**Kick-off: watchdog module for the sputtering system**

The sputtering tool's computer runs its plasma supplies, gas valves and drives. If the program hangs, they keep running. We need a small cased electronics module that listens for a pulse on every program pass and opens the interlocks when the pulses stop. We will build about 40 a year, spares included. It is a mid-priced item: reliability comes first, and there is no money for tooling.

**Function**
- The pulses are 24 V, 2 ms or longer. A line stuck high or low counts as stopped.
- Time-out 0.1 to 60 s, in steps of 0.05 s or finer, within 5 % at 1 s. It is set without tools and readable with the power off.
- Two separate interlock circuits, 0.8 A at 24 V DC each. Loss of power opens both.
- Restart by hand only, and only while pulses arrive.
- No single fault may hold a circuit closed for more than 3 minutes.

**Fit**
- The slot between two other units is 250 mm wide, 200 deep (without cable plugs) and 90 high, fixings included. Reach is from the front, above and below, with 300 mm free in front. Mass at most 2 kg.
- It stands, and is serviced, on a bare steel bracket 3 mm thick and 180 wide, with four M4 clearance holes at 164 x 60 mm.
- Two cables come from behind, DE-9 to IEC 60807-3 with 4-40 UNC locks. Control (cable has the socket): 1 +24 V, 2 0 V, 3 and 4 pulse, 5 earth. Interlock (cable has the plug): 1 to 3 and 6 to 8 common, make, break.

**Use**
- Cabinet air at 10 to 40 °C. It is wiped with a damp cloth and must not shed particles.
- Any control or connector takes a 50 N push. Things dragged over the top must miss the controls.
- Earth pin to any case part: 0.1 ohm at most.

We are a small instrument firm with assembly and test benches. Local suppliers do machining, mouldings, circuit boards, castings, sheet metal, extrusions and finishing.

**Design reasoning**

## What the slot and the fault rule decide

Three demands shape the module. It must fit a slot 200 mm deep and 90 high. It must be opened where it stands, with other units on both sides. And its own faults must not hide a hung computer.

| Question | Chosen | Rejected, and why |
|---|---|---|
| Main board | 160 x 100 Eurocard, flat, long side across | Long side front to back: the case grows from 175 to 235 deep. On edge: 100 high, over the 90 |
| Cover | C section, slides on from the front, screws below | Lid with side screws: a 222 wide case leaves 14 mm on each side, too little for a screwdriver |
| Time setting | Four thumbwheels | Keypad: unreadable with the power off. Three wheels: either 0.1 s steps, or an end at 9.99 s |
| Timing | Hardware counter | Microcontroller: its program can hang too, like the one it watches |
| Case sheet | Steel | Aluminium saves about 0.9 kg that the 2 kg limit does not ask for, and bends three times as far |

## Timing without a program

A 100 Hz clock and a four-decade counter give 0.01 to 99.99 s. Each rising edge of the heartbeat reloads the counter. Only edges count, so a stuck line runs the time out.

A latch holds the trip until someone presses reset with pulses present. The relay's coil current passes two transistors in series. The latch drives one. The other needs a running clock and a separate back-up timer of 120 s. A stuck counter therefore delays the trip to 120 s but cannot prevent it. The relay has two changeover poles, each fused and rated 1 A at 24 V DC.

## Four wheels on eight wires

Wired singly, four BCD wheels need 16 lines and a common. I scan them instead: four shared lines, four digit lines and 16 diodes, so eight wires leave. A small switch board, 35.2 x 22.4, is soldered to the diode leads behind the wheels. It passes the wheels' 41.4 x 24.4 cut-out, so the tested unit snaps in from the front.

## A chassis stiff enough to push on

The chassis is one sheet: a floor with a panel bent up at each end. I size it for a push on the reset button, where the panel between the neighbouring cut-outs is 24.7 wide. Taken as a plain cantilever strip, 50 N x 32 mm / (24.7 x 1.9² / 6) = 108 MPa. I count on a yield of 140 MPa. The cover's 0.91 sheet would see about 470 MPa, so the chassis is 1.9 thick.

Each panel's top turns in and 30° down. This lip stiffens the panel. The rear one also lifts the cover's tail as it slides home: its upper face falls 5.5 mm, enough to catch a drooping edge. Three slotted tabs on the front lip take the ties of the thumbwheel and display looms.

## A cover that comes off on the bracket

The cover's 17 mm returns lie under two chassis flanges. The flanges step up by the cover's 0.91, so the returns sit flush with the floor. The step slopes at only 8°, so it can be pressed on a brake, and round-ended slots free its ends.

The cover screws sit at 101.5 from the middle. Their heads start 8.5 mm outside the bracket's edge, so a screwdriver reaches them from below.

Four M4 screws point down as studs. A spring washer and inner nut hold the floor 4.0 mm above the bracket, which clears the 2.4 mm heads of the other floor screws. Outer nuts clamp the bracket.

The cover's top reaches 9 mm in front of the panel. The control that stands out furthest, the rocker, reaches 6.0.

## Earth through paint

Zinc stays bare where the flanges meet the returns (13 mm wide) and under the mounting washers. The earth stud is pressed into the sheet. An AWG20 lead 38 mm long joins pin 5 to the stud: 0.033 ohm/m x 0.038 m = 1.3 milliohm before the joints.

## Wiring that cannot be swapped

Six looms hold 40 wires. Their board headers have 4, 5, 6, 7, 8 and 12 ways, so no plug fits another's place. A clip or tie on each loom keeps a pull on its plug off the far end. The interlock and the heartbeat run on opposite sides of the case.

## Making 40 a year

Dies and moulds do not pay, so the sheet is cut and bent on general machines and panel parts come from catalogues.

| Piece | Material | Process | What it asks of the shape |
|---|---|---|---|
| Chassis | Galvanised steel DX51D, 1.9 | Laser, brake, drill, paint | Reliefs at the step; clinch holes drilled to size; earth faces masked |
| Cover | Galvanised steel DX51D, 0.91 | Laser, four bends, textured powder coat | One bend radius; returns bent first; 0.8 mm round the panels for bends and coats |
| Main board | FR4, 1.6 | Drill, plate, etch, load by hand | Four 3.2 holes for pillars |
| Switch board | FR4, 1.6 | Etch one side, drill, solder by hand | Holes at the wheels' 7.62 pitch, 10.16 across the middle spacer |

Bought: thumbwheels, display, rocker, reset switch, LEDs and clips, DE-9 connectors with jack posts, pillars, clinch nuts, earth stud, clip studs, P-clips and screws.

## Order of assembly

1. Press in the clinch nuts, the earth stud and the four clip studs. Fit the mounting screws and pillars.
2. Fit the wired DE-9s from inside, then the earth lug, reset switch and rocker.
3. Solder and test the thumbwheel unit on the bench, then snap it in. Add the display and lamps.
4. Screw down the main board while the looms hang out over the open sides. Plug in, tie and clip the looms.
5. Test the trip. Slide on the cover, fit four screws and test the earth.

## Check against the brief

- **Slot:** met. 222 wide, 175 deep over the connector shells, 73 high with studs.
- **Mass:** met at about 1.5 kg, of which 1.34 is sheet. A 1.9 cover would add 0.48 and use up the allowance.
- **Bracket and service:** met for the cover, main board, thumbwheels and loom clips. The clips sit on M3 studs pressed into the floor, so their nuts come off from inside. Screws would have their heads under the floor, and changing a clipped loom could then mean taking the module off the bracket. The mounting studs are at 164 x 60 and stand 1.9 mm past the outer nuts on 3 mm sheet. The cover needs about 177 of the 300 mm in front, to pass the controls. Taking out the thumbwheels means cutting one tie. Changing the display, switches, lamps and connectors there is not shown: a way must be worked out before release, above all for the connectors, whose jack posts turn from behind.
- **Cables:** met, with the given pins and 4-40 posts.
- **Pulses:** designed for 1 ms and longer; to be tested.
- **Time-out:** range and steps met. The wheels turn by finger and show their digits with the power off, so those needs are met too. The relay drops up to 20 ms late, which is 2 % at 1 s, plus up to 1 % for one clock step, plus the clock's trim; to be tested.
- **Interlock current:** designed for 1 A against 0.8; to be tested.
- **Power loss and manual restart:** provided by the relay and latch; to be tested.
- **Single fault:** missed for one case. There is no second relay in series, so a welded contact stays closed until a trip test finds it, and a hung computer could keep the plasma on. A second relay must go in before release, its make contacts in series with the first one's in both circuits, and the trip test must try each relay alone. Its place on the main board, the drive of its coil, the wiring of the break contacts and a way to drop each relay alone have still to be worked out. Its coil adds to the 3 W below. Electronic faults should end within 120 s; to be tested.
- **50 N push:** about 108 MPa against 140 in the front panel at the reset button; the rear panel, the bought controls and the movement are to be tested.
- **Sideways tug on a plug:** not in the brief, but a weak spot. The floor may yield at a relief slot's root; to be tested.
- **Dragged objects:** met from above, by 3 mm.
- **Temperature:** 3 W / (0.12 m² x 8 W/m²K) = 3 K rise, so no vents; to be tested at 40 °C.
- **Cleaning and particles:** the coated cover has no openings in its top or sides. Nothing is sealed, so a damp cloth is the limit. Shedding to be tested.
- **Earth, 0.1 ohm:** to be tested on every unit.
- **Price:** not costed. No tooling is needed.

The model does not yet show all that is due before release: it lacks the second relay, and a way to change the display, switches, lamps and connectors on the bracket.

design.py (build123d, millimetres) builds the pieces and their assembly, and ends with product, the parts list, where each made piece names the folder of its shop programs. Its other words: bodies: what moves as one, the first standing still; joins: how the copies of a body hold; joints: a tree, each at 0 in the pose drawn; holds_by: the pair that keeps a setting, or hand, or load; stops: copies that meet at the end of a range; order: each copy with the way it comes from, and how far; show: about six seconds of the product at work; stands: false if it is held, hung or bolted down; mounted: what a wall, door or bench holds; part_of: the larger machine; yearly: how many are made in a year; spec: the ratings, loads, sizes and flows of such a product; harnesses: wires and cables with their ends, holds and runs, cut to length.

FILE: design.py
"""Watchdog module of a sputtering system: a hooded instrument case with a thumbwheel-set heartbeat timer."""
from math import cos, radians, sin, tan

from build123d import *


# Case: x runs back from the front panel, heights count from the underside
WIDTH, DEPTH, HEIGHT = 222, 162, 61
COVER_T, COVER_R, RETURN = 0.91, 3, 17
HOOD, HOOD_LIP, HOOD_R = 9, 7, 20
CHASSIS_T, CHASSIS_R, SEAM = 1.9, 1.9, 0.4
PANEL_PLAY = 0.8  # room for two bends and both coats
COVER_BEND, CHASSIS_BEND = COVER_R + COVER_T, CHASSIS_R + CHASSIS_T
FLOOR_W = WIDTH - 2 * (RETURN + SEAM)
PANEL_W, PANEL_H, EAR_Z = WIDTH - 2 * (COVER_T + PANEL_PLAY), HEIGHT - COVER_T - PANEL_PLAY, 4.5
LIP_W, LIP_L, LIP_BEND, LIP_R = 214, 10, 120, 2  # each panel's top turns in and down: it stiffens the panel and leads the cover on
LIP_Z = PANEL_H - CHASSIS_BEND
LIP_TOP = Pos(CHASSIS_BEND, 0, LIP_Z) * Rot(0, LIP_BEND - 90, 0) * Pos(0, 0, CHASSIS_BEND)
FLANGE_L = 111
FLANGE_Y = 107
JOGGLE_Y, JOGGLE_ANGLE = 87.3, 8
JOGGLE_RUN = COVER_T / tan(radians(JOGGLE_ANGLE))
RELIEF_W, RELIEF_Y = 2.4, 86
M3_HOLE, M4_HOLE, COVER_HOLE, CLINCH_HOLE, EARTH_HOLE, CLIP_HOLE = 3.4, 4.5, 4, 4.2, 4, 3
LAP_W = FLANGE_Y - WIDTH / 2 + RETURN  # flanges and returns meet unpainted, which earths the cover
LAPS = [(DEPTH / 2, s * (FLANGE_Y - LAP_W / 2), COVER_T) for s in (-1, 1)]
BOND_D = 8  # unpainted under the studs' washers, which earths the case to the tool

# Fasteners under the floor
COVER_SCREW_X, COVER_SCREW_Y = (32.5, 129.5), 101.5
COVER_SCREWS = [(x, s * COVER_SCREW_Y) for x in COVER_SCREW_X for s in (-1, 1)]
CLIP_X, CLIP_Y = (17, 145), 79
CLIPS = [(x, s * CLIP_Y) for x in CLIP_X for s in (-1, 1)]
STUDS = [(x, s * 82) for x in (32, 92) for s in (-1, 1)]
STUD_L, STUD_TIP, NUT_H, LOCK_T, WASHER_T = 14, 1, 3.2, 0.8, 0.5
BASE = STUD_L - CHASSIS_T

# Main board, a Eurocard; holes and headers count from its middle
GRID, BOARD_T, PILLAR_H = 2.54, 1.6, 10
BOARD_L, BOARD_W, BOARD_X, BOARD_Y = 100, 160, 86.5, 2.3
BOARD_HOLES, BOARD_HOLE = [(x, s * 73) for x in (-18, 42.5) for s in (-1, 1)], 3.2
PILLARS = [(BOARD_X + x, BOARD_Y + y) for x, y in BOARD_HOLES]
BOARD_Z = CHASSIS_T + PILLAR_H
PLUG_HOLE = 1.2
PLUGS = {  # Molex KK 254 headers: ways, place of pin 1, angle; no two are alike, and an odd one's middle way stays empty
    "switches": (4, -6, -74, 0), "control": (5, 16, -74, 0), "lamps": (6, -9, 74, 0),
    "interlock": (7, -42, 74, 0), "thumbwheels": (8, -44, -74, 0), "display": (12, -33, -62, 90)}

# Thumbwheel bank and its board, as seen from the front
MODULE, SPACER, CHEEK = 3 * GRID, GRID, 4
DIGITS = [s * (SPACER / 2 + n * MODULE) for s, n in ((-1, 1.5), (-1, 0.5), (1, 0.5), (1, 1.5))]
BANK_W, BANK_H, BANK_D = 4 * MODULE + SPACER + 2 * CHEEK, 24, 16  # its board passes through its cut-out
WHEEL_D, WHEEL_W, WHEEL_DEPTH, AXLE_D = 19, 6, 4.5, 4
CARD_L, CARD_T, CARD_H, CARD_TONGUE = 4.4, 0.8, 22, 1.2
TERMINAL_DEPTH, TERMINAL_HOLE = 2.9, 0.8
DIODE_D, DIODE_L, DIODE_GAP, LEAD_D, LEAD_TIP = 1.8, 3.8, 6, 0.5, 0.5
JOINT_D, JOINT_H = 1.9, 0.9
ROWS = [(3.5 - n) * GRID for n in range(8)]  # four BCD lines, then four digit lines
DIGIT_PINS = [[(x, y) for y in ROWS[:4] + [ROWS[4 + n]]] for n, x in enumerate(DIGITS)]
CARDS = [x + (LEAD_D + CARD_T) / 2 for x in DIGITS]
WIRE_PADS = [(DIGITS[-1] + 2 * GRID, y) for y in ROWS]
LEAD_PADS = [pad for column in DIGIT_PINS for pad in column]
SWITCH_BOARD_W, SWITCH_BOARD_H, SWITCH_BOARD_X, PAD_HOLE = 35.2, 22.4, 2.5, 1
SWITCH_BOARD_DEPTH = BANK_D + CARD_L + DIODE_GAP + BOARD_T

# Front panel
PANEL_Z, BEZEL_RIM, BEZEL_H, CUT_PLAY = 33, 1.5, 2.5, 0.4
GRIP, BARB, BARB_RISE = CHASSIS_T - 0.1, 0.75, 0.5  # the barbs' shoulders slope, to take up sheet and paint
DISPLAY_Y, DISPLAY_W, DISPLAY_H, DISPLAY_D = 54, 54, 22, 13
SOCKET_X, SOCKET_H = 21, 6
SOCKET_W, SOCKET_L, SOCKET_WALL, SOCKET_DEPTH = 5.1, 13.9, 0.5, 4.5  # takes a JST PHD 2 x 6 plug
WINDOW_W, WINDOW_H, WINDOW_T = 46, 16, 1.5
RESET_Y, RESET_D, RESET_L, RESET_STROKE = -33, 12, 12, 2
RESET_FLATS, RESET_WASHER_T, RESET_NUT_H = 11, 0.5, 2
ROCKER_Y, ROCKER_W, ROCKER_H, ROCKER_D, ROCKER_SWING = -52, 12.7, 19, 11, 12
LAMP_Y, LAMP_HOLE, LAMP_DEPTH, LAMP_LEAD_L = 92, 6.5, 5, 4
LAMPS = {"power": PANEL_Z + 12, "healthy": PANEL_Z, "fault": PANEL_Z - 12}
LUG_L, BLADE_L, LUG_PITCH = 5, 7, 6  # the rocker's blades take 4.8 x 0.8 receptacles to IEC 61210

# Rear panel: two DE-9 connectors to IEC 60807-3, with 4-40 UNC posts
# Control: 1 +24 V, 2 0 V, 3 and 4 the 24 V heartbeat, 5 earth
# Interlock: 1 to 3 and 6 to 8 common, make, break; 1 A at 24 V DC, each pole fused
REAR_Z, CONTROL_Y, INTERLOCK_Y, EARTH_Y = 36, -45, 45, -5
POST_PITCH, POST_D, POST_HOLE, POST_AF, POST_H, POST_L = 25, 2.85, 3.2, 4.75, 4, 8
POST_WASHER_T = 0.6
D_FLANGE_T, D_SHELL_H, D_BODY_L, D_CUP_L = 1, 6, 4, 3.5
D_PINS = [(2.77 * n, 1.42) for n in range(-2, 3)] + [(2.77 * (n + 0.5), -1.42) for n in range(-2, 2)]
POSTS = [(y + s * POST_PITCH / 2, REAR_Z) for y in (CONTROL_Y, INTERLOCK_Y) for s in (-1, 1)]
EARTH_LUG_T, EARTH_LUG_L, EARTH_BARREL_Z = 0.8, 14, 1.5

# Looms: three slotted tabs on the front lip take their ties, and the four corner studs their clips
BANK_TAB, NEAR_TAB, FAR_TAB = -65, -26, 24
TAB_L, TAB_W, TAB_BAR, SLOT_L, SLOT_W = 25, 10, 4, 6, 3
DISPLAY_LOOM_D, BANK_LOOM_D = 5.8, 4.8
LINK_D, LINK_RUN, LINK_L = 0.9, 3.5, (5.6, 6.2, 7.8, 10)
CLIP_BORE, CLIP_T, CLIP_REACH = 4, 1, 8.5  # it squeezes six wires, or four in their sleeve
CLIP_TURNS = (180, 180, -90, 90)  # each loop lies along its loom, and leaves a spanner's way to the nut


def d_shape(width, height, radius):
    """Outline of a D connector: a rounded trapezium with 10 degree sides, the long side up."""
    with BuildSketch() as shape:
        Trapezoid(width + 2 * radius * (1 / tan(radians(40)) - 1), height, 80, rotation=180)
        fillet(shape.vertices(), radius)
    return shape.sketch


def panel_blank():
    """Either end of the chassis between its two bends, in y and z."""
    with BuildSketch() as panel:
        with Locations((0, (CHASSIS_BEND + LIP_Z) / 2)):
            RectangleRounded(PANEL_W, LIP_Z + CHASSIS_BEND - 2 * EAR_Z, LIP_R)
            Rectangle(FLOOR_W, LIP_Z - CHASSIS_BEND)
        with Locations((0, LIP_Z)):
            Rectangle(LIP_W, EAR_Z, align=(Align.CENTER, Align.MAX))
    return panel.sketch


def front_panel():
    with BuildSketch() as reset_hole:
        Circle((RESET_D + CUT_PLAY) / 2)
        Rectangle(RESET_FLATS + CUT_PLAY, 2 * RESET_D, mode=Mode.INTERSECT)
    with BuildSketch() as panel:
        add(panel_blank())
        for y, width, height in ((0, BANK_W, BANK_H), (DISPLAY_Y, DISPLAY_W, DISPLAY_H), (ROCKER_Y, ROCKER_W, ROCKER_H)):
            with Locations((y, PANEL_Z)):
                Rectangle(width + CUT_PLAY, height + CUT_PLAY, mode=Mode.SUBTRACT)
        with Locations((RESET_Y, PANEL_Z)):
            add(reset_hole, mode=Mode.SUBTRACT)
        with Locations([(LAMP_Y, z) for z in LAMPS.values()]):
            Circle(LAMP_HOLE / 2, mode=Mode.SUBTRACT)
    return panel.sketch


def rear_panel():
    with BuildSketch() as panel:
        add(panel_blank())
        with Locations((CONTROL_Y, REAR_Z), (INTERLOCK_Y, REAR_Z)):
            add(d_shape(20.5, 11.4, 3.35), mode=Mode.SUBTRACT)
        with Locations(POSTS):
            Circle(POST_HOLE / 2, mode=Mode.SUBTRACT)
    return panel.sketch


def floor_blank():
    """The flat part of the floor, between the panels' bends and the joggles."""
    with BuildSketch() as floor:
        with Locations((DEPTH / 2, 0)):
            Rectangle(DEPTH - 2 * CHASSIS_BEND, FLOOR_W)
            with GridLocations(0, 2 * RELIEF_Y + 2 * RETURN, 1, 2):
                Rectangle(FLANGE_L + RELIEF_W, 2 * RETURN - RELIEF_W, mode=Mode.SUBTRACT)
            with GridLocations(FLANGE_L + RELIEF_W, 2 * RELIEF_Y + 2 * RETURN, 2, 2):
                SlotOverall(2 * RETURN, RELIEF_W, rotation=90, mode=Mode.SUBTRACT)
        with Locations(CLIPS):
            Circle(CLIP_HOLE / 2, mode=Mode.SUBTRACT)
        with Locations(PILLARS):
            Circle(M3_HOLE / 2, mode=Mode.SUBTRACT)
        with Locations(STUDS):
            Circle(M4_HOLE / 2, mode=Mode.SUBTRACT)
    return floor.sketch


def tie_tabs():
    """Tongues of the front lip; x runs down the lip from its root. A tie goes through the slot and round the end."""
    with BuildSketch() as tabs:
        with Locations([(TAB_L, y) for y in (BANK_TAB, NEAR_TAB, FAR_TAB)]):
            RectangleRounded(TAB_L, TAB_W, LIP_R, align=(Align.MAX, Align.CENTER))
            with Locations((-TAB_BAR - SLOT_W / 2, 0)):
                SlotOverall(SLOT_L, SLOT_W, rotation=90, mode=Mode.SUBTRACT)
    return tabs.sketch


def make_chassis():
    with BuildPart() as chassis:
        with BuildSketch(Plane.XZ):
            with Locations((DEPTH / 2, HEIGHT / 2)):
                RectangleRounded(DEPTH, HEIGHT, CHASSIS_BEND)
                RectangleRounded(DEPTH - 2 * CHASSIS_T, HEIGHT - 2 * CHASSIS_T, CHASSIS_R, mode=Mode.SUBTRACT)
            with Locations((0, 0), (DEPTH, 0)):
                Rectangle(2 * CHASSIS_BEND, 2 * CHASSIS_BEND, mode=Mode.INTERSECT)
        extrude(amount=FLOOR_W / 2, both=True)
        extrude(floor_blank(), CHASSIS_T, dir=(0, 0, 1))
        extrude(Plane.YZ * front_panel(), CHASSIS_T, dir=(1, 0, 0))
        extrude(Plane.YZ.offset(DEPTH) * rear_panel(), CHASSIS_T, dir=(-1, 0, 0))
        with BuildSketch(Plane.XZ):
            with BuildLine():
                curl = CenterArc((CHASSIS_BEND, LIP_Z), CHASSIS_R + CHASSIS_T / 2, 180, -LIP_BEND)
                PolarLine(curl @ 1, LIP_L, 90 - LIP_BEND)
            trace(line_width=CHASSIS_T)
            mirror(about=Plane.YZ.offset(DEPTH / 2))
        extrude(amount=LIP_W / 2, both=True)
        fillet(chassis.edges(Select.LAST).filter_by(lambda edge: edge.length < 1.1 * CHASSIS_T).sort_by(Axis.Z)[:4], LIP_R)
        extrude(LIP_TOP * tie_tabs(), -CHASSIS_T)
        # The flanges step up by the cover's thickness, so that its returns lie flush with the floor
        with BuildSketch(Plane.YZ.offset(DEPTH / 2)):
            with BuildLine():
                low, high = CHASSIS_T / 2, CHASSIS_T / 2 + COVER_T
                FilletPolyline((RELIEF_Y, low), (JOGGLE_Y, low), (JOGGLE_Y + JOGGLE_RUN, high), (FLANGE_Y, high), radius=CHASSIS_R + low)
            trace(line_width=CHASSIS_T)
            mirror(about=Plane.YZ)
        extrude(amount=FLANGE_L / 2, both=True)
        with Locations(COVER_SCREWS):
            Hole(CLINCH_HOLE / 2)
        with Locations((DEPTH, EARTH_Y, REAR_Z)):
            Cylinder(EARTH_HOLE / 2, 4 * CHASSIS_T, rotation=(0, 90, 0), mode=Mode.SUBTRACT)
    return chassis.part


def make_cover():
    with BuildPart() as cover:
        with BuildSketch(Plane.YZ.offset(-HOOD)):
            with Locations((0, HEIGHT / 2)):
                RectangleRounded(WIDTH, HEIGHT, COVER_BEND)
                RectangleRounded(WIDTH - 2 * COVER_T, HEIGHT - 2 * COVER_T, COVER_R, mode=Mode.SUBTRACT)
            Rectangle(WIDTH - 2 * RETURN, 2 * COVER_BEND, mode=Mode.SUBTRACT)
        extrude(amount=HOOD + DEPTH)
        with BuildSketch(Plane.XZ) as side:
            Polygon((0, 0), (DEPTH, 0), (DEPTH, HEIGHT), (-HOOD, HEIGHT), (-HOOD, HEIGHT - HOOD_LIP), (0, COVER_BEND), align=None)
            fillet(side.vertices().sort_by_distance((-HOOD, HEIGHT - HOOD_LIP))[0], HOOD_R)
        extrude(amount=WIDTH, both=True, mode=Mode.INTERSECT)
        with Locations(COVER_SCREWS):
            Cylinder(COVER_HOLE / 2, 2 * COVER_BEND, mode=Mode.SUBTRACT)
    return cover.part


def plug_pins(name):
    """Where a plug's pins stand on the main board."""
    ways, x, y, angle = PLUGS[name]
    return [Vector(x, y) + Vector(n * GRID, 0).rotate(Axis.Z, angle) for n in range(ways)]


def make_main_board():
    with BuildPart() as board:
        with BuildSketch():
            Rectangle(BOARD_L, BOARD_W)
            with Locations(BOARD_HOLES):
                Circle(BOARD_HOLE / 2, mode=Mode.SUBTRACT)
            with Locations([pin for name in PLUGS for pin in plug_pins(name)]):
                Circle(PLUG_HOLE / 2, mode=Mode.SUBTRACT)
        extrude(amount=BOARD_T)
    return board.part


def make_switch_board():
    with BuildPart() as board:
        with BuildSketch():
            with Locations((SWITCH_BOARD_X, 0)):
                Rectangle(SWITCH_BOARD_W, SWITCH_BOARD_H)
            with Locations(LEAD_PADS + WIRE_PADS):
                Circle(PAD_HOLE / 2, mode=Mode.SUBTRACT)
        extrude(amount=BOARD_T)
    return board.part


# Bought parts. Those in a panel have its outer face at z = 0, and z points outward.
UP, DOWN = (Align.CENTER, Align.CENTER, Align.MIN), (Align.CENTER, Align.CENTER, Align.MAX)


def make_screw(d, length, head_d, head_h):
    """Pan head with a cross recess."""
    with BuildPart() as screw:
        Cylinder(head_d / 2, head_h, align=UP)
        fillet(screw.edges().sort_by(Axis.Z)[-1], 0.55 * head_h)
        Cylinder(d / 2, length, align=DOWN)
        for plane in (Plane.XZ, Plane.YZ):
            with BuildSketch(plane):
                Polygon((-d / 6, head_h / 4), (d / 6, head_h / 4), (d / 2, head_h), (-d / 2, head_h), align=None)
            extrude(amount=d / 8, both=True, mode=Mode.SUBTRACT)
    return screw.part


def make_hexagon(d, flats, height):
    """A nut or a pillar, tapped through."""
    with BuildPart() as nut:
        Cylinder(0.58 * flats, height, align=UP)
        chamfer(nut.edges().filter_by(GeomType.CIRCLE), min(0.07 * flats, height / 4))
        with BuildSketch():
            RegularPolygon(flats / 2, 6, major_radius=False, rotation=30)
            Circle(d / 2, mode=Mode.SUBTRACT)
        extrude(amount=height, mode=Mode.INTERSECT)
    return nut.part


def make_lock_nut():  # with a nylon insert
    with BuildPart() as nut:
        add(make_hexagon(3, 5.5, 2.4))
        Cylinder(2.6, 4, align=UP)
        Hole(3 / 2)
    return nut.part


def make_ring(bore, outside, height):  # spring and toothed washers too, as they lie pressed flat
    with BuildPart() as ring:
        Cylinder(outside / 2, height, align=UP)
        Hole(bore / 2)
    return ring.part


def make_clinch_nut():
    with BuildPart() as nut:
        Cylinder(6.3 / 2, 1.5, align=UP)
        Cylinder(CLINCH_HOLE / 2, 0.9, align=DOWN)
        Hole(3 / 2)
    return nut.part


def make_clinch_stud(d, length):  # its head lies flush in the sheet
    with BuildPart() as stud:
        Cylinder(d / 2, length, align=UP)
    return stud.part


def make_solder_joint(reach):
    """Solder fills a hole of the switch board and stands as a dome; the conductor's bore reaches so far into the dome."""
    with BuildPart() as joint:
        Cylinder(JOINT_D / 2, JOINT_H, align=DOWN)
        fillet(joint.edges().sort_by(Axis.Z)[0], JOINT_H - 0.25)
        Cylinder(PAD_HOLE / 2 - 0.02, BOARD_T, align=UP)
        with Locations((0, 0, BOARD_T)):
            Hole(LEAD_D / 2 + 0.02, BOARD_T + reach)
    return joint.part


def snap_body(width, height, depth, rim=BEZEL_RIM):
    """A panel housing with a bezel, and a barbed spring arm on each side."""
    side, arm = width / 2, 10
    with BuildPart() as body:
        Box(width + 2 * rim, height + 2 * rim, BEZEL_H, align=UP)
        chamfer(body.edges().group_by(Axis.Z)[-1], 0.6)
        Box(width, height, depth, align=DOWN)
        with GridLocations(width, 0, 2, 1):
            Box(3.6, 10, arm, align=DOWN, mode=Mode.SUBTRACT)
        with BuildSketch(Plane.XZ):
            Polygon((side - 1, -arm), (side, -arm), (side + BARB, -GRIP - 2 * BARB_RISE), (side + BARB, -GRIP - BARB_RISE), (side, -GRIP),
                    (side, -0.5), (side - 1, -0.5), align=None)
            mirror(about=Plane.YZ)
        extrude(amount=4, both=True)
    return body.part


def make_thumbwheel_bank():  # four modules, a spacer and two end cheeks, stacked into one housing
    with BuildPart() as bank:
        add(snap_body(BANK_W, BANK_H, BANK_D))
        with BuildSketch(*[Plane.YZ.offset(x) for x in DIGITS]):
            with Locations((0, -WHEEL_DEPTH)):
                Circle(WHEEL_D / 2 + 0.2)
                Circle(AXLE_D / 2, mode=Mode.SUBTRACT)
        extrude(amount=WHEEL_W / 2 + 0.1, both=True, mode=Mode.SUBTRACT)
        with Locations([(x, 0, BEZEL_H) for x in {round(x + s * MODULE / 2, 2) for x in DIGITS for s in (-1, 1)}]):
            Box(0.2, 2 * BANK_H, 0.6, mode=Mode.SUBTRACT)
        with Locations([(x, 0, -BANK_D) for x in CARDS]):
            Box(CARD_T - 0.04, CARD_H, CARD_TONGUE, align=UP, mode=Mode.SUBTRACT)
    return bank.part


def make_thumbwheel():
    with BuildPart() as wheel:
        with BuildSketch(Plane.YZ):
            Circle(WHEEL_D / 2)
            with PolarLocations(WHEEL_D / 2 + 1.4, 10):
                Circle(2.7, mode=Mode.SUBTRACT)
        extrude(amount=WHEEL_W / 2)
        Cylinder(WHEEL_D / 2 - 1.6, WHEEL_W, rotation=(0, 90, 0))
        Cylinder(AXLE_D / 2 + 0.1, WHEEL_W, rotation=(0, 90, 0), mode=Mode.SUBTRACT)
    return wheel.part


def make_switch_card():
    """A module's tail, with plated terminal holes for 1, 2, 4, 8 and the common."""
    with BuildPart() as card:
        with BuildSketch(Plane.YZ):
            with Locations((0, (CARD_TONGUE - CARD_L) / 2)):
                Rectangle(CARD_H, CARD_L + CARD_TONGUE)
            with Locations([(y, -TERMINAL_DEPTH) for y in ROWS[:5]]):
                Circle(TERMINAL_HOLE / 2, mode=Mode.SUBTRACT)
        extrude(amount=CARD_T / 2, both=True)
    return card.part


def make_diode():  # the cathode's band is left off
    """The anode's lead hooks through a terminal at the origin; the cathode's goes through the switch board."""
    tail = CARD_L - TERMINAL_DEPTH
    with BuildPart() as diode:
        with Locations((0, 0, -tail - DIODE_GAP / 2)):
            Cylinder(DIODE_D / 2, DIODE_L)
        fillet(diode.edges().filter_by(GeomType.CIRCLE), 0.4)
        with Locations((0, 0, LEAD_D / 2 + 0.05)):
            Cylinder(LEAD_D / 2, LEAD_D / 2 + tail + DIODE_GAP + BOARD_T + LEAD_TIP, align=DOWN)
        Cylinder(LEAD_D / 2 - 0.01, LEAD_D / 2 + CARD_T + LEAD_TIP, rotation=(0, 90, 0), align=UP)
    return diode.part


def make_display():
    with BuildPart() as display:
        add(snap_body(DISPLAY_W, DISPLAY_H, DISPLAY_D))
        with Locations((0, 0, BEZEL_H)):
            Box(WINDOW_W, WINDOW_H, WINDOW_T, align=DOWN, mode=Mode.SUBTRACT)
    return display.part


def make_display_window():
    with BuildPart() as window:
        Box(WINDOW_W, WINDOW_H, WINDOW_T, align=DOWN)
    return window.part


def make_display_socket():  # its pins are left out
    with BuildPart() as socket:
        Box(SOCKET_W + 2 * SOCKET_WALL, SOCKET_L + 2 * SOCKET_WALL, SOCKET_H, align=UP)
        Box(SOCKET_W, SOCKET_L, SOCKET_DEPTH, align=UP, mode=Mode.SUBTRACT)
    return socket.part


def make_rocker_body():
    with BuildPart() as body:
        add(snap_body(ROCKER_W, ROCKER_H, ROCKER_D, rim=1.1))
        chamfer(body.edges().group_by(Axis.Z)[0], 0.6)
        with Locations((0, 0, -3)):
            Box(ROCKER_W - 5, ROCKER_H - 2, 3 + BEZEL_H, align=UP, mode=Mode.SUBTRACT)
        Cylinder(1, ROCKER_W - 5, rotation=(0, 90, 0))
        with Locations((0, 0, -ROCKER_D)), GridLocations(0, LUG_PITCH, 1, 2):
            Box(4.8, 0.8, BLADE_L, align=DOWN)
    return body.part


def make_rocker():
    half, tilt = ROCKER_H / 2 - 2.2, radians(ROCKER_SWING)
    heel = (3 - half * sin(tilt)) / cos(tilt)  # meets the pocket's floor at either end of the swing
    with BuildPart() as rocker:
        with BuildSketch(Plane.YZ):
            Polygon((-half, -heel), (half, -heel), (half, 4.6), (0, 3.4), (-half, 4.6), align=None)
            Circle(1.05, mode=Mode.SUBTRACT)
        extrude(amount=ROCKER_W / 2 - 2.7, both=True)
    return rocker.part


def make_reset_body():
    with BuildPart() as body:
        Cylinder(RESET_D / 2 + BEZEL_RIM, BEZEL_H, align=UP)
        chamfer(body.edges().sort_by(Axis.Z)[-1], 1)
        with BuildSketch():
            Circle(RESET_D / 2)
            Rectangle(RESET_FLATS, RESET_D, mode=Mode.INTERSECT)
        extrude(amount=-RESET_L)
        with Locations((0, 0, -RESET_STROKE - 4)):
            Cylinder(4.1, 10, align=UP, mode=Mode.SUBTRACT)
            Cylinder(4.8, RESET_STROKE + 1, align=UP, mode=Mode.SUBTRACT)
        with Locations((0, 0, -RESET_L)), GridLocations(0, LUG_PITCH, 1, 2):
            Box(2.8, 0.5, LUG_L, align=DOWN)
    return body.part


def make_reset_button():
    with BuildPart() as button:
        with Locations((0, 0, -4)):
            Cylinder(4, 4 + BEZEL_H + RESET_STROKE + 0.5, align=UP)
            fillet(button.edges().sort_by(Axis.Z)[-1], 0.8)
            Cylinder(4.7, 1, align=UP)
    return button.part


def make_lamp_clip():
    """Four fingers: barbed outside for the panel, grooved inside for the lamp's flange."""
    barrel, groove, tip = LAMP_HOLE / 2 - 0.1, -LAMP_DEPTH, -LAMP_DEPTH - 1
    with BuildPart() as clip:
        with BuildSketch(Plane.XZ):
            Polygon((2.5, 1), (3.6, 1), (4, 0), (barrel, 0), (barrel, -CHASSIS_T), (barrel + 0.5, -GRIP - BARB_RISE), (barrel + 0.05, tip),
                    (2.9, tip), (2.55, groove), (2.92, groove), (2.92, groove + 1), (2.5, groove + 1), align=None)
        revolve(axis=Axis.Z)
        with Locations((0, 0, -0.3)), PolarLocations(0, 2, angular_range=180):
            Box(10, 1, -tip, align=DOWN, mode=Mode.SUBTRACT)
    return clip.part


def make_lamp():
    with BuildPart() as lamp:
        Cylinder(2.5, 8.6, align=UP)
        fillet(lamp.edges().sort_by(Axis.Z)[-1], 2.4)
        Cylinder(2.9, 1, align=UP)
        with GridLocations(GRID, 0, 2, 1):
            Box(0.5, 0.5, LAMP_LEAD_L, align=DOWN)
    return lamp.part


def make_d_connector(male):
    """DE-9 with solder cups; the front of its flange is z = 0."""
    with BuildPart() as connector:
        with BuildSketch():
            RectangleRounded(30.8, 12.5, 1)
            with GridLocations(POST_PITCH, 0, 2, 1):
                Circle(POST_HOLE / 2, mode=Mode.SUBTRACT)
        extrude(amount=-D_FLANGE_T)
        extrude(d_shape(18.6, 10.7, 2.5), D_FLANGE_T + D_BODY_L, dir=(0, 0, -1))
        extrude(d_shape(17.8, 9.3, 3) if male else d_shape(16.3, 7.9, 2.4), D_SHELL_H, dir=(0, 0, 1))
        if male:
            extrude(d_shape(16.9, 8.4, 2.6), D_SHELL_H, dir=(0, 0, 1), mode=Mode.SUBTRACT)
        with Locations(D_PINS):
            Cylinder(0.5, D_SHELL_H - 0.5 * male, align=UP, mode=Mode.ADD if male else Mode.SUBTRACT)
            Cylinder(0.8, D_FLANGE_T + D_BODY_L + D_CUP_L, align=DOWN)
    return connector.part


def make_jack_post():
    with BuildPart() as post:
        add(make_hexagon(POST_D, POST_AF, POST_H))
        with Locations((0, 0, 0.5)):
            Cylinder(POST_D / 2, POST_L + 0.5, align=DOWN)
    return post.part


def make_earth_lug():
    with BuildPart() as lug:
        with BuildSketch():
            Circle(4)
            Rectangle(EARTH_LUG_L - 5, 3, align=(Align.MIN, Align.CENTER))
            Circle(4.3 / 2, mode=Mode.SUBTRACT)
        extrude(amount=EARTH_LUG_T)
        with Locations((EARTH_LUG_L - 3, 0, EARTH_BARREL_Z)):
            Cylinder(1.6, 6, rotation=(0, 90, 0))
    return lug.part


def make_loom_clip():
    outside = CLIP_BORE / 2 + CLIP_T
    with BuildPart() as clip:
        with BuildSketch(Plane.XZ):
            Polygon((-4, 0), (CLIP_REACH, 0), (CLIP_REACH, 2 * CLIP_T), (-4, 2 * CLIP_T), align=None)
            with Locations((CLIP_REACH, outside)):
                Circle(outside)
                Circle(CLIP_BORE / 2, mode=Mode.SUBTRACT)
        extrude(amount=4, both=True)
        Hole(M3_HOLE / 2)
    return clip.part


FLIP = Rot(180, 0, 0)


def at(x, y, z=0):
    return Pos(x, y, BASE + z)


def under(x, y, z=0):
    return at(x, y, z) * FLIP


def front(y, z=PANEL_Z):
    return Plane((0, y, BASE + z), x_dir=(0, -1, 0), z_dir=(-1, 0, 0)).location


def rear(y, z=REAR_Z):
    return Plane((DEPTH, y, BASE + z), x_dir=(0, 1, 0), z_dir=(1, 0, 0)).location

ON_BOARD = at(BOARD_X, BOARD_Y, BOARD_Z + BOARD_T)
SWITCH_BOARD = front(0) * Pos(0, 0, -SWITCH_BOARD_DEPTH)
TERMINALS = front(0) * Pos(0, 0, -BANK_D - TERMINAL_DEPTH)
DISPLAY_SOCKET = front(DISPLAY_Y) * Pos(SOCKET_X, 0, -DISPLAY_D - SOCKET_H)
LAMP_SEATS = {name: front(LAMP_Y, z) * Pos(0, 0, -LAMP_DEPTH) for name, z in LAMPS.items()}
EARTH = rear(EARTH_Y) * Rot(0, 180, 0)
EARTH_LUG_Z = CHASSIS_T + LOCK_T + NUT_H
CLIP_SEATS = [at(x, y, CHASSIS_T) * Rot(0, 0, turn) for (x, y), turn in zip(CLIPS, CLIP_TURNS)]

if __name__ == "__main__":
    pan_screw, clip_stud, stud = make_screw(3, 6, 6, 2.4), make_clinch_stud(CLIP_HOLE, 10), make_screw(4, STUD_L, 8, 3.1)
    lock_nut, m4_nut, post_nut = make_lock_nut(), make_hexagon(4, 7, NUT_H), make_hexagon(POST_D, POST_AF, 1.6)
    washer, lock_washer, pillar = make_ring(3.2, 7, WASHER_T), make_ring(4.1, 7.6, LOCK_T), make_hexagon(3, 5.5, PILLAR_H)
    post_washer = make_ring(3, 5.3, POST_WASHER_T)
    clinch_nut, loom_clip, post = make_clinch_nut(), make_loom_clip(), make_jack_post()
    wheel, card, diode, lamp, lamp_clip = make_thumbwheel(), make_switch_card(), make_diode(), make_lamp(), make_lamp_clip()
    lead_joint, wire_joint = make_solder_joint(LEAD_TIP), make_solder_joint(JOINT_H)
    assembly = Compound(children=[
        at(0, 0) * make_chassis(),  # Chassis-1
        at(0, 0) * make_cover(),  # Cover-1
        *[at(x, y, COVER_T + CHASSIS_T) * clinch_nut for x, y in COVER_SCREWS],  # Clinch nut
        *[under(x, y) * pan_screw for x, y in COVER_SCREWS],  # Cover screw
        *[at(x, y, CHASSIS_T) * stud for x, y in STUDS],  # Mounting screw
        *[under(x, y) * lock_washer for x, y in STUDS],  # Spring washer
        *[under(x, y, -LOCK_T) * m4_nut for x, y in STUDS],  # Inner nut
        *[at(x, y, STUD_TIP - BASE) * m4_nut for x, y in STUDS],  # Outer nut
        *[at(x, y) * clip_stud for x, y in CLIPS],  # Clip stud
        *[seat * loom_clip for seat in CLIP_SEATS],  # Loom clip
        *[at(x, y, CHASSIS_T + 2 * CLIP_T) * washer for x, y in CLIPS],  # Clip washer
        *[at(x, y, CHASSIS_T + 2 * CLIP_T + WASHER_T) * lock_nut for x, y in CLIPS],  # Clip nut
        *[under(x, y) * pan_screw for x, y in PILLARS],  # Pillar screw
        *[at(x, y, CHASSIS_T) * pillar for x, y in PILLARS],  # Pillar
        at(BOARD_X, BOARD_Y, BOARD_Z) * make_main_board(),  # Main board-1
        *[ON_BOARD * Pos(hole) * washer for hole in BOARD_HOLES],  # Board washer
        *[ON_BOARD * Pos(*hole, WASHER_T) * pan_screw for hole in BOARD_HOLES],  # Board screw
        front(0) * make_thumbwheel_bank(),  # Thumbwheel bank-1
        *[front(0) * Pos(x, 0, -WHEEL_DEPTH) * wheel for x in DIGITS],  # Thumbwheel
        *[front(0) * Pos(x, 0, -BANK_D) * card for x in CARDS],  # Switch card
        *[TERMINALS * Pos(x, y) * diode for x in DIGITS for y in ROWS[:4]],  # Diode
        SWITCH_BOARD * make_switch_board(),  # Switch board-1
        *[SWITCH_BOARD * Pos(pad) * lead_joint for pad in LEAD_PADS],  # Lead joint
        *[SWITCH_BOARD * Pos(pad) * wire_joint for pad in WIRE_PADS],  # Wire joint
        front(DISPLAY_Y) * make_display(),  # Display-1
        front(DISPLAY_Y) * Pos(0, 0, BEZEL_H) * make_display_window(),  # Display window-1
        DISPLAY_SOCKET * make_display_socket(),  # Display socket-1
        front(ROCKER_Y) * make_rocker_body(),  # Power switch-1
        front(ROCKER_Y) * Rot(-ROCKER_SWING, 0, 0) * make_rocker(),  # Rocker-1
        front(RESET_Y) * make_reset_body(),  # Reset switch-1
        front(RESET_Y) * make_reset_button(),  # Reset button-1
        front(RESET_Y) * FLIP * Pos(0, 0, CHASSIS_T) * make_ring(12.2, 16, RESET_WASHER_T),  # Reset washer-1
        front(RESET_Y) * FLIP * Pos(0, 0, CHASSIS_T + RESET_WASHER_T) * make_hexagon(RESET_D, 14, RESET_NUT_H),  # Reset nut-1
        *[front(LAMP_Y, z) * lamp_clip for z in LAMPS.values()],  # Lamp clip
        LAMP_SEATS["power"] * lamp,  # Power lamp-1
        LAMP_SEATS["healthy"] * lamp,  # Healthy lamp-1
        LAMP_SEATS["fault"] * lamp,  # Fault lamp-1
        rear(CONTROL_Y) * Pos(0, 0, -CHASSIS_T) * make_d_connector(male=True),  # Control connector-1
        rear(INTERLOCK_Y) * Pos(0, 0, -CHASSIS_T) * make_d_connector(male=False),  # Interlock connector-1
        *[rear(y, z) * post for y, z in POSTS],  # Jack post
        *[rear(y, z) * FLIP * Pos(0, 0, CHASSIS_T + D_FLANGE_T) * post_washer for y, z in POSTS],  # Post washer
        *[rear(y, z) * FLIP * Pos(0, 0, CHASSIS_T + D_FLANGE_T + POST_WASHER_T) * post_nut for y, z in POSTS],  # Post nut
        EARTH * make_clinch_stud(EARTH_HOLE, 12),  # Earth stud-1
        *[EARTH * Pos(0, 0, z) * lock_washer for z in (CHASSIS_T, EARTH_LUG_Z + EARTH_LUG_T)],  # Earth washer
        EARTH * Pos(0, 0, EARTH_LUG_Z) * make_earth_lug(),  # Earth lug-1
        *[EARTH * Pos(0, 0, z) * m4_nut for z in (CHASSIS_T + LOCK_T, EARTH_LUG_Z + EARTH_LUG_T + LOCK_T)],  # Earth nut
    ])


def copies(piece, count=4):
    return [f"{piece}-{n + 1}" for n in range(count)]


def put(names, way, travel):
    return {"put": names, "from": way, "travel": travel}


def thread(male, d, pitch, start, end):
    return {"male": male, "d": d, "pitch": pitch, "from": [0, 0, start], "to": [0, 0, end]}


def bought(name, finish, material, grams, **more):
    return {"bought": name, "finish": finish, "material": material, "grams": grams, **more}


ABOVE, BELOW, FORE, AFT = [0, 0, 1], [0, 0, -1], [-1, 0, 0], [1, 0, 0]
BANK = "BCD thumbwheel switch, 4 digits at 7.62, with solder terminals and snap-in end cheeks"
DISPLAY = "4-digit LED display 10 mm, common anode, 5 V 0.5 W, in snap-in bezel with JST PHD 12-way socket"
ROCKER = "rocker switch 13 x 19, on-off, 24 V 3 A"
RESET = "push button switch 12 mm with flats, momentary, 3 N, 24 V 1 A"
PAN_SCREW = bought("DIN7985 M3x6 pan head screw", "zinc steel", "steel", 0.7, threads=[thread(True, 3, 0.5, 0, -6)])
SPRING_WASHER = bought("DIN127 B4 spring washer", "zinc steel", "spring steel", 0.2)
SOLDER = bought("tin solder SAC305", "nickel", "tin", 0.02)
ALL_JOINTS = copies("Lead joint", len(LEAD_PADS)) + copies("Wire joint", len(WIRE_PADS))
ALL_LAMPS = ["Power lamp-1", "Healthy lamp-1", "Fault lamp-1"]


def past(*points):
    """Where the fitter leads a loom."""
    return [at(*point).position for point in points]


def run(cover, *via):
    return {"via": list(via), "cover": cover}


def header(ref):
    """A KK 254 crimp housing; its polarising ribs let it seat only on the header of its own length."""
    return {"board": "Main board-1", "ref": ref, "after": BOARD_IN}


def tags(copy, by, back, pins):
    """The terminals on the back of a panel part."""
    pins = {str(pin): (back * Pos(spot)).position for pin, spot in pins.items()}
    return {"on": copy, "by": by, "at": sum(pins.values(), Vector()) / len(pins), "out": -back.z_axis.direction, "row": back.x_axis.direction, "pins": pins}


def cups(copy, y, numbers, male):
    """A D connector's solder cups; a socket counts them from the other end."""
    back = rear(y) * Pos(0, 0, -CHASSIS_T - D_FLANGE_T - D_BODY_L - D_CUP_L)
    return tags(copy, "solder", back, {n: (u if male else -u, v) for n, (u, v) in enumerate(D_PINS, 1) if n in numbers})


def clip(n):
    loop = CLIP_SEATS[n - 1] * Pos(CLIP_REACH, 0, CLIP_T + CLIP_BORE / 2)
    return {"by": f"Loom clip-{n}", "at": loop.position, "along": loop.y_axis.direction, "after": f"Clip nut-{n}"}


def tie(y, loom_d):
    """The loom lies across the flat of a tab, behind its slot."""
    seat = at(0, y) * LIP_TOP * Pos(TAB_L - TAB_BAR / 2, 0, loom_d / 2)
    return {"tie": "Chassis-1", "at": seat.position, "along": [0, 1, 0], "after": BOARD_IN}


def fork(x, y, z, along):
    return {"at": at(x, y, z).position, "along": along}


BOARD_IN = "Board screw-4"  # until then the looms hang out over the open sides
LUGS = {1: (0, -LUG_PITCH / 2), 2: (0, LUG_PITCH / 2)}
LAMP_LEADS = {"K": (-GRID / 2, 0, -LAMP_LEAD_L), "A": (GRID / 2, 0, -LAMP_LEAD_L)}
BCD_NETS, DIGIT_NETS = ["BCD1", "BCD2", "BCD4", "BCD8"], ["DIGIT4", "DIGIT3", "DIGIT2", "DIGIT1"]
DISPLAY_NETS = DIGIT_NETS[::-1] + [f"SEG_{letter}" for letter in "ABCDEFG"] + ["POINT"]
CONTACTS = [("B_IN", 1, 1, "brown"), ("B_NO", 2, 2, "orange"), ("B_NC", 3, 3, "white"),  # net, way, cup, colour
            ("A_IN", 5, 6, "blue"), ("A_NO", 6, 7, "violet"), ("A_NC", 7, 8, "grey")]

# One loom for each header
# Every soldered cup, lug and lamp lead gets a heat-shrink sleeve, which is not drawn
harnesses = [
    # A link from each thumbwheel's common terminal to its own row of the switch board
    *[{"name": f"Link {n + 1}", "after": "Switch board-1",
       "ends": {"common": {"on": f"Switch card-{n + 1}", "by": "solder", "at": (TERMINALS * Pos(CARDS[n] - (CARD_T + LINK_D) / 2, ROWS[4])).position,
                           "out": Vector(LINK_RUN, 0, y - ROWS[4]).normalized()},
                "pad": {"on": "Switch board-1", "by": "solder", "at": (SWITCH_BOARD * Pos(x, y, BOARD_T)).position, "out": FORE}},
       "runs": [["common", LINK_L[n], "pad"]],
       "wires": [[DIGIT_NETS[n], "common.1", "pad.1", "AWG26 PTFE black", 0.01]]} for n, (x, y) in enumerate(zip(DIGITS, ROWS[4:]))],
    # The tie keeps a pull on the plug off the switch board, which stands on its diodes' leads
    {"name": "Thumbwheels", "after": "Wire joint-8",
     "ends": {"pads": {"board": "Switch board-1", "ref": "J1", "out": AFT}, "J3": header("J3")},
     "holds": {"tab": tie(BANK_TAB, BANK_LOOM_D)},
     "runs": [run("ties", "pads", 60, *past((37, -27, 34), (35, -44, 39), (29, -57, 49)), "tab", 54, *past((35, -78, 49), (48, -74, 40)), "J3")],
     "wires": [[net, f"pads.{n}", f"J3.{n}", "AWG24 black", 0.01] for n, net in enumerate(BCD_NETS + DIGIT_NETS, 1)]},
    # Two tabs carry this loom clear over the switch board, and keep it under the sliding cover
    {"name": "Display", "after": BOARD_IN,
     "ends": {"J4": header("J4"), "display": {"on": "Display socket-1", "by": "JST PHD 2x6", "at": DISPLAY_SOCKET.position, "out": AFT, "row": ABOVE}},
     "holds": {"near tab": tie(NEAR_TAB, DISPLAY_LOOM_D), "far tab": tie(FAR_TAB, DISPLAY_LOOM_D)},
     "runs": [run("ties", "J4", 54, *past((48, -45, 44), (32, -37, 51)), "near tab", FAR_TAB - NEAR_TAB, "far tab"),
              ["far tab", 50, *past((28, 43, 46), (32, 42, 35)), "display"]],
     "wires": [[net, f"J4.{n}", f"display.{n}", "AWG24 black", 0.1 if net in DIGIT_NETS else 0.04] for n, net in enumerate(DISPLAY_NETS, 1)]},
    # The reset switch is soldered once its nut is on; the rocker takes insulated receptacles
    {"name": "Switches", "after": "Reset nut-1",
     "ends": {"J5": header("J5"), "reset": tags("Reset switch-1", "solder", front(RESET_Y) * Pos(0, 0, -RESET_L - LUG_L), LUGS),
              "power": {**tags("Power switch-1", "spade 4.8", front(ROCKER_Y) * Pos(0, 0, -ROCKER_D - BLADE_L), LUGS), "after": BOARD_IN}},
     "holds": {"clip": clip(1), "fork": fork(26, -60, 14, [1, 0.5, 1])},
     "runs": [run("sleeve", "J5", 100, *past((78, -80, 35), (48, -88, 20), (16, -90, 8)), "clip", 32, *past((14, -66, 6)), "fork"),
              run("twisted", "fork", 32, "power"), run("twisted", "fork", 44, "reset")],
     "wires": [["SWITCHED", "J5.1", "power.1", "AWG22 orange", 0.5], ["FUSED", "J5.2", "power.2", "AWG22 red", 0.5],
               ["+5V", "J5.3", "reset.1", "AWG24 black", 0.01], ["CONTACT", "J5.4", "reset.2", "AWG24 black", 0.01]]},
    # Lamps and D connectors go in from inside, so they are soldered to their looms on the bench
    {"name": "Lamps", "after": "Fault lamp-1",
     "ends": {"J6": header("J6"), **{name: tags(copy, "solder", LAMP_SEATS[name], LAMP_LEADS) for name, copy in zip(LAMPS, ALL_LAMPS)}},
     "holds": {"clip": clip(2), "fork": fork(23, LAMP_Y, 13, [0.3, 0, 1])},
     "runs": [run("ties", "J6", 106, *past((76, 70, 37), (45, 63, 29), (15, 66, 9)), "clip"), ["clip", 26, "fork"],
              *[run("twisted", "fork", length, name) for name, length in zip(LAMPS, (43, 31, 19))]],
     "wires": [wire for n, name in enumerate(LAMPS) for wire in (["GND", f"J6.{2 * n + 1}", f"{name}.K", "AWG24 black", 0.005],
                                                                 [f"{name.upper()}_LAMP", f"J6.{2 * n + 2}", f"{name}.A", "AWG24 red", 0.005])]},
    {"name": "Control", "after": "Control connector-1",
     "ends": {"J1": header("J1"), "cups": cups("Control connector-1", CONTROL_Y, (1, 2, 3, 4), male=True)},
     "holds": {"clip": clip(3)},
     "runs": [run("sleeve", "J1", 68, *past((112, -80, 35), (124, -87, 17)), "clip", 70, *past((155, -78, 10), (142, -58, 27)), "cups")],
     "wires": [["VIN", "J1.1", "cups.1", "AWG22 red", 0.5], ["GND", "J1.2", "cups.2", "AWG22 black", 0.5],
               ["BEAT_P", "J1.4", "cups.3", "AWG24 white", 0.01], ["BEAT_N", "J1.5", "cups.4", "AWG24 grey", 0.01]]},
    {"name": "Interlock", "after": "Interlock connector-1",  # on the far side of the case from the heartbeat
     "ends": {"J2": header("J2"), "cups": cups("Interlock connector-1", INTERLOCK_Y, [cup for _, _, cup, _ in CONTACTS], male=False)},
     "holds": {"clip": clip(4)},
     "runs": [run("ties", "J2", 115, *past((60, 84, 37), (85, 88, 24), (120, 87, 8)), "clip", 70, *past((155, 78, 10), (142, 58, 27)), "cups")],
     "wires": [[net, f"J2.{way}", f"cups.{cup}", f"AWG24 {colour}", 1] for net, way, cup, colour in CONTACTS]},
    {"name": "Earth", "after": "Earth lug-1",
     "ends": {"cup": cups("Control connector-1", CONTROL_Y, (5,), male=True),
              "lug": {"on": "Earth stud-1", "drawn": "Earth lug-1", "by": "ring M4", "out": [0, -1, 0],
                      "at": (EARTH * Pos(EARTH_LUG_L, 0, EARTH_LUG_Z + EARTH_BARREL_Z)).position}},
     "runs": [["cup", 38, "lug"]],
     "wires": [["PE", "cup.5", "lug.1", "AWG20 green-yellow"]]},  # the thickest that a cup takes
]

product = {
    "name": "PVD system watchdog module",
    "yearly": 40,
    "part_of": "sputtering system",
    "stands": False,
    "mounted": copies("Mounting screw"),  # the outer nuts run free until the tool's bracket lies under them
    "pieces": {
        "Chassis": {"folder": "chassis", "material": "galvanised steel DX51D", "finish": "#8e9094 paint"},
        "Cover": {"folder": "cover", "material": "galvanised steel DX51D", "finish": "#b9bab2 paint"},  # textured powder coat
        "Main board": {"folder": "main_board", "material": "FR4", "finish": "#0c8f58 plastic"},  # solder mask on both boards
        "Switch board": {"folder": "switch_board", "material": "FR4", "finish": "#0c8f58 plastic"},
        "Clinch nut": {"bought": "CLINCH M3"},
        **{name: PAN_SCREW for name in ("Cover screw", "Pillar screw", "Board screw")},  # those under the floor go in with threadlocker
        "Mounting screw": {"bought": "ISO7045 M4x14"},
        "Clip stud": bought("self-clinching stud M3 x 10, flush head", "zinc steel", "steel", 0.6, threads=[thread(True, 3, 0.5, CHASSIS_T, 10)]),
        **{name: {"bought": "ISO4032 M4"} for name in ("Inner nut", "Outer nut", "Earth nut")},
        **{name: SPRING_WASHER for name in ("Spring washer", "Earth washer")},
        "Clip washer": {"bought": "ISO7089 M3"},
        "Board washer": {"bought": "DIN137 M3"},
        "Clip nut": {"bought": "ISO10511 M3"},
        "Loom clip": bought("nylon P-clip 4", "black plastic", "PA6", 0.4),
        "Pillar": bought("hexagon pillar M3 x 10, tapped through", "nickel", "brass", 1.6, threads=[thread(False, 3, 0.5, 0, PILLAR_H)]),
        "Thumbwheel bank": bought(BANK, "black plastic", "PC", 12),
        "Thumbwheel": bought(BANK, "#303030 plastic", "acetal (POM)", 1.5),
        "Switch card": bought(BANK, "#27402f plastic", "FR4", 0.4),
        "Diode": bought("signal diode 1N4148", "#d9806a plastic", "glass", 0.1),
        **{name: SOLDER for name in ("Lead joint", "Wire joint")},
        "Display": bought(DISPLAY, "black plastic", "ABS", 18),
        "Display window": bought(DISPLAY, "#701010 plastic", "acrylic", 1.3),
        "Display socket": bought(DISPLAY, "white plastic", "PA6", 0.5),
        "Power switch": bought(ROCKER, "black plastic", "PA6", 4),
        "Rocker": bought(ROCKER, "black plastic", "PA6", 0.6),
        "Reset switch": bought(RESET, "black plastic", "PA6-GF30", 3, threads=[thread(True, RESET_D, 0.75, 0, -RESET_L)]),
        "Reset button": bought(RESET, "#c0281e plastic", "PC", 0.6),
        "Reset washer": bought("toothed lock washer 12, for panel switches", "zinc steel", "spring steel", 0.3),
        "Reset nut": bought("panel nut M12 x 0.75", "nickel", "brass", 1, threads=[thread(False, RESET_D, 0.75, 0, RESET_NUT_H)]),
        "Lamp clip": bought("panel clip for 5 mm LED, 6.35 hole", "black plastic", "PA6", 0.1),
        "Power lamp": {"bought": "LED 5", "finish": "#e0b020 plastic"},
        "Healthy lamp": {"bought": "LED 5", "finish": "#20b040 plastic"},
        "Fault lamp": {"bought": "LED 5", "finish": "#d02020 plastic"},
        "Control connector": bought("D-sub DE-9 male connector, solder cups, 5 A", "zinc steel", "steel", 6),
        "Interlock connector": bought("D-sub DE-9 female connector, solder cups, 5 A", "zinc steel", "steel", 6),
        "Jack post": bought("D-sub jack post 4-40 UNC", "nickel", "brass", 0.8, threads=[thread(True, POST_D, 0.635, 0, -POST_L), thread(False, POST_D, 0.635, POST_H, 0.5)]),
        "Post washer": bought("No. 4 spring washer", "nickel", "spring steel", 0.1),
        "Post nut": bought("nut 4-40 UNC, small pattern", "nickel", "brass", 0.2, threads=[thread(False, POST_D, 0.635, 0, 1.6)]),
        "Earth stud": {"bought": "STUD M4x12"},
        "Earth lug": bought("crimp ring terminal M4", "nickel", "copper", 0.6),  # tinned
    },
    "bodies": {"case": ["Chassis-1"], "rocker": ["Rocker-1"], "button": ["Reset button-1"],
               **{f"wheel {n + 1}": [name] for n, name in enumerate(copies("Thumbwheel"))}},
    "joins": [
        *[[name, "Chassis-1", "press"] for name in copies("Clinch nut") + copies("Clip stud") + ["Earth stud-1"]],
        *[[name, "Chassis-1", "snap"] for name in ["Thumbwheel bank-1", "Display-1", "Power switch-1"] + copies("Lamp clip", 3)],
        *[[name, clip, "snap"] for name, clip in zip(ALL_LAMPS, copies("Lamp clip", 3))],
        *[[name, "Thumbwheel bank-1", "press"] for name in copies("Switch card")],  # each card comes fixed in its bought switch
        *[[name, f"Switch card-{n // 4 + 1}", "solder"] for n, name in enumerate(copies("Diode", 16))],
        *[[name, f"Lead joint-{n + n // 4 + 1}", "solder"] for n, name in enumerate(copies("Diode", 16))],
        *[[name, "Switch board-1", "solder"] for name in ALL_JOINTS],
    ],
    "joints": [
        {"name": "power", "type": "hinge", "on": "case", "moves": "rocker", "at": front(ROCKER_Y).position, "axis": [0, -1, 0],
         "range": [0, 2 * ROCKER_SWING], "holds_by": ["Rocker-1", "Power switch-1"]},  # on at 0
        {"name": "reset", "type": "slide", "on": "case", "moves": "button", "at": front(RESET_Y).position, "axis": AFT,
         "range": [0, RESET_STROKE], "holds_by": "hand"},  # momentary: the switch's own spring returns it
        *[{"name": f"digit {n + 1}", "type": "hinge", "on": "case", "moves": f"wheel {n + 1}", "at": [WHEEL_DEPTH, -x, BASE + PANEL_Z], "axis": [0, 1, 0],
           "holds_by": [f"Thumbwheel-{n + 1}", "Thumbwheel bank-1"]} for n, x in enumerate(DIGITS)],
    ],
    "stops": [*[{"joint": "power", "at": end, "between": ["Rocker-1", "Power switch-1"]} for end in (0, 2 * ROCKER_SWING)],
              *[{"joint": "reset", "at": end, "between": ["Reset button-1", "Reset switch-1"]} for end in (0, RESET_STROKE)]],
    "harnesses": harnesses,
    "order": [
        {"put": ["Chassis-1"]},
        put(copies("Clinch nut"), ABOVE, 70), put(["Earth stud-1"], AFT, 20), put(copies("Clip stud"), BELOW, 20),
        put(copies("Mounting screw"), ABOVE, 80), put(copies("Spring washer"), BELOW, 20), put(copies("Inner nut"), BELOW, 20),
        put(copies("Pillar screw"), BELOW, 25), put(copies("Pillar"), ABOVE, 70),
        put(["Control connector-1", "Interlock connector-1"], FORE, 20), put(copies("Jack post"), AFT, 20),
        put(copies("Post washer"), FORE, 20), put(copies("Post nut"), FORE, 20),
        *[put([name], FORE, 20) for name in ("Earth washer-1", "Earth nut-1", "Earth lug-1", "Earth washer-2", "Earth nut-2")],
        put(["Reset switch-1", "Reset button-1"], FORE, 25), put(["Reset washer-1"], AFT, 25), put(["Reset nut-1"], AFT, 25),
        put(["Power switch-1", "Rocker-1"], FORE, 25),
        {"group": "thumbwheels", "steps": [  # soldered and tested on the bench, with its links, wires and plug
            {"put": ["Thumbwheel bank-1", *copies("Thumbwheel"), *copies("Switch card")]},
            {"put": copies("Diode", 16), "path": [[0, 2, 0], [15, 0, 0]]},
            put(["Switch board-1"], AFT, 15), put(ALL_JOINTS, AFT, 8)]},
        put(["@thumbwheels"], FORE, 40),
        put(["Display-1", "Display window-1", "Display socket-1"], FORE, 30),
        put(copies("Lamp clip", 3), FORE, 15), put(ALL_LAMPS, AFT, 15),
        put(["Main board-1"], ABOVE, 70), put(copies("Board washer"), ABOVE, 60), put(copies("Board screw"), ABOVE, 60),
        *[{"put": copies(piece)[n::2], "path": [[0, 0, 9], [0, 40 * side, 0]]}  # each clip is wrapped round its loom, from the open side
          for piece in ("Loom clip", "Clip washer", "Clip nut") for n, side in enumerate((-1, 1))],
        put(["Cover-1"], FORE, 180), put(copies("Cover screw"), BELOW, 25), put(copies("Outer nut"), BELOW, 15),
    ],
    "show": [
        {"move": {"power": 2 * ROCKER_SWING}, "seconds": 0.5},
        {"move": {"digit 2": 36, "digit 3": 180}, "seconds": 1.5},
        {"move": {"power": 0}, "seconds": 0.5},
        {"light": True, "seconds": 1},
        {"move": {"reset": RESET_STROKE}, "seconds": 0.6},
        {"move": {"reset": 0}, "seconds": 0.6},
        {"light": True, "seconds": 1.3},
    ],
    "spec": {
        "size": [HOOD + DEPTH + POST_H, WIDTH, BASE + HEIGHT], "grams": 1500,
        "volts": 24, "watts": 3, "ip": 20, "range_c": [10, 40], "vacuum": [], "wetted": [],
        "contacts": {"volts": 24, "amps": 1}, "heartbeat": {"off_volts": 10, "on_volts": 15, "least_ms": 1},
        "loads": [*[{"on": name, "newtons": 50, "way": FORE} for name in ("Control connector-1", "Interlock connector-1")],  # a hard push on a plug
                  *[{"on": name, "newtons": 50, "way": AFT} for name in ("Reset switch-1", "Thumbwheel bank-1")]],  # a finger's full force
        "mates": [*[[name, "M4"] for name in copies("Mounting screw")], ["Control connector-1", "DE-9 male"], ["Interlock connector-1", "DE-9 female"]],
    },
}
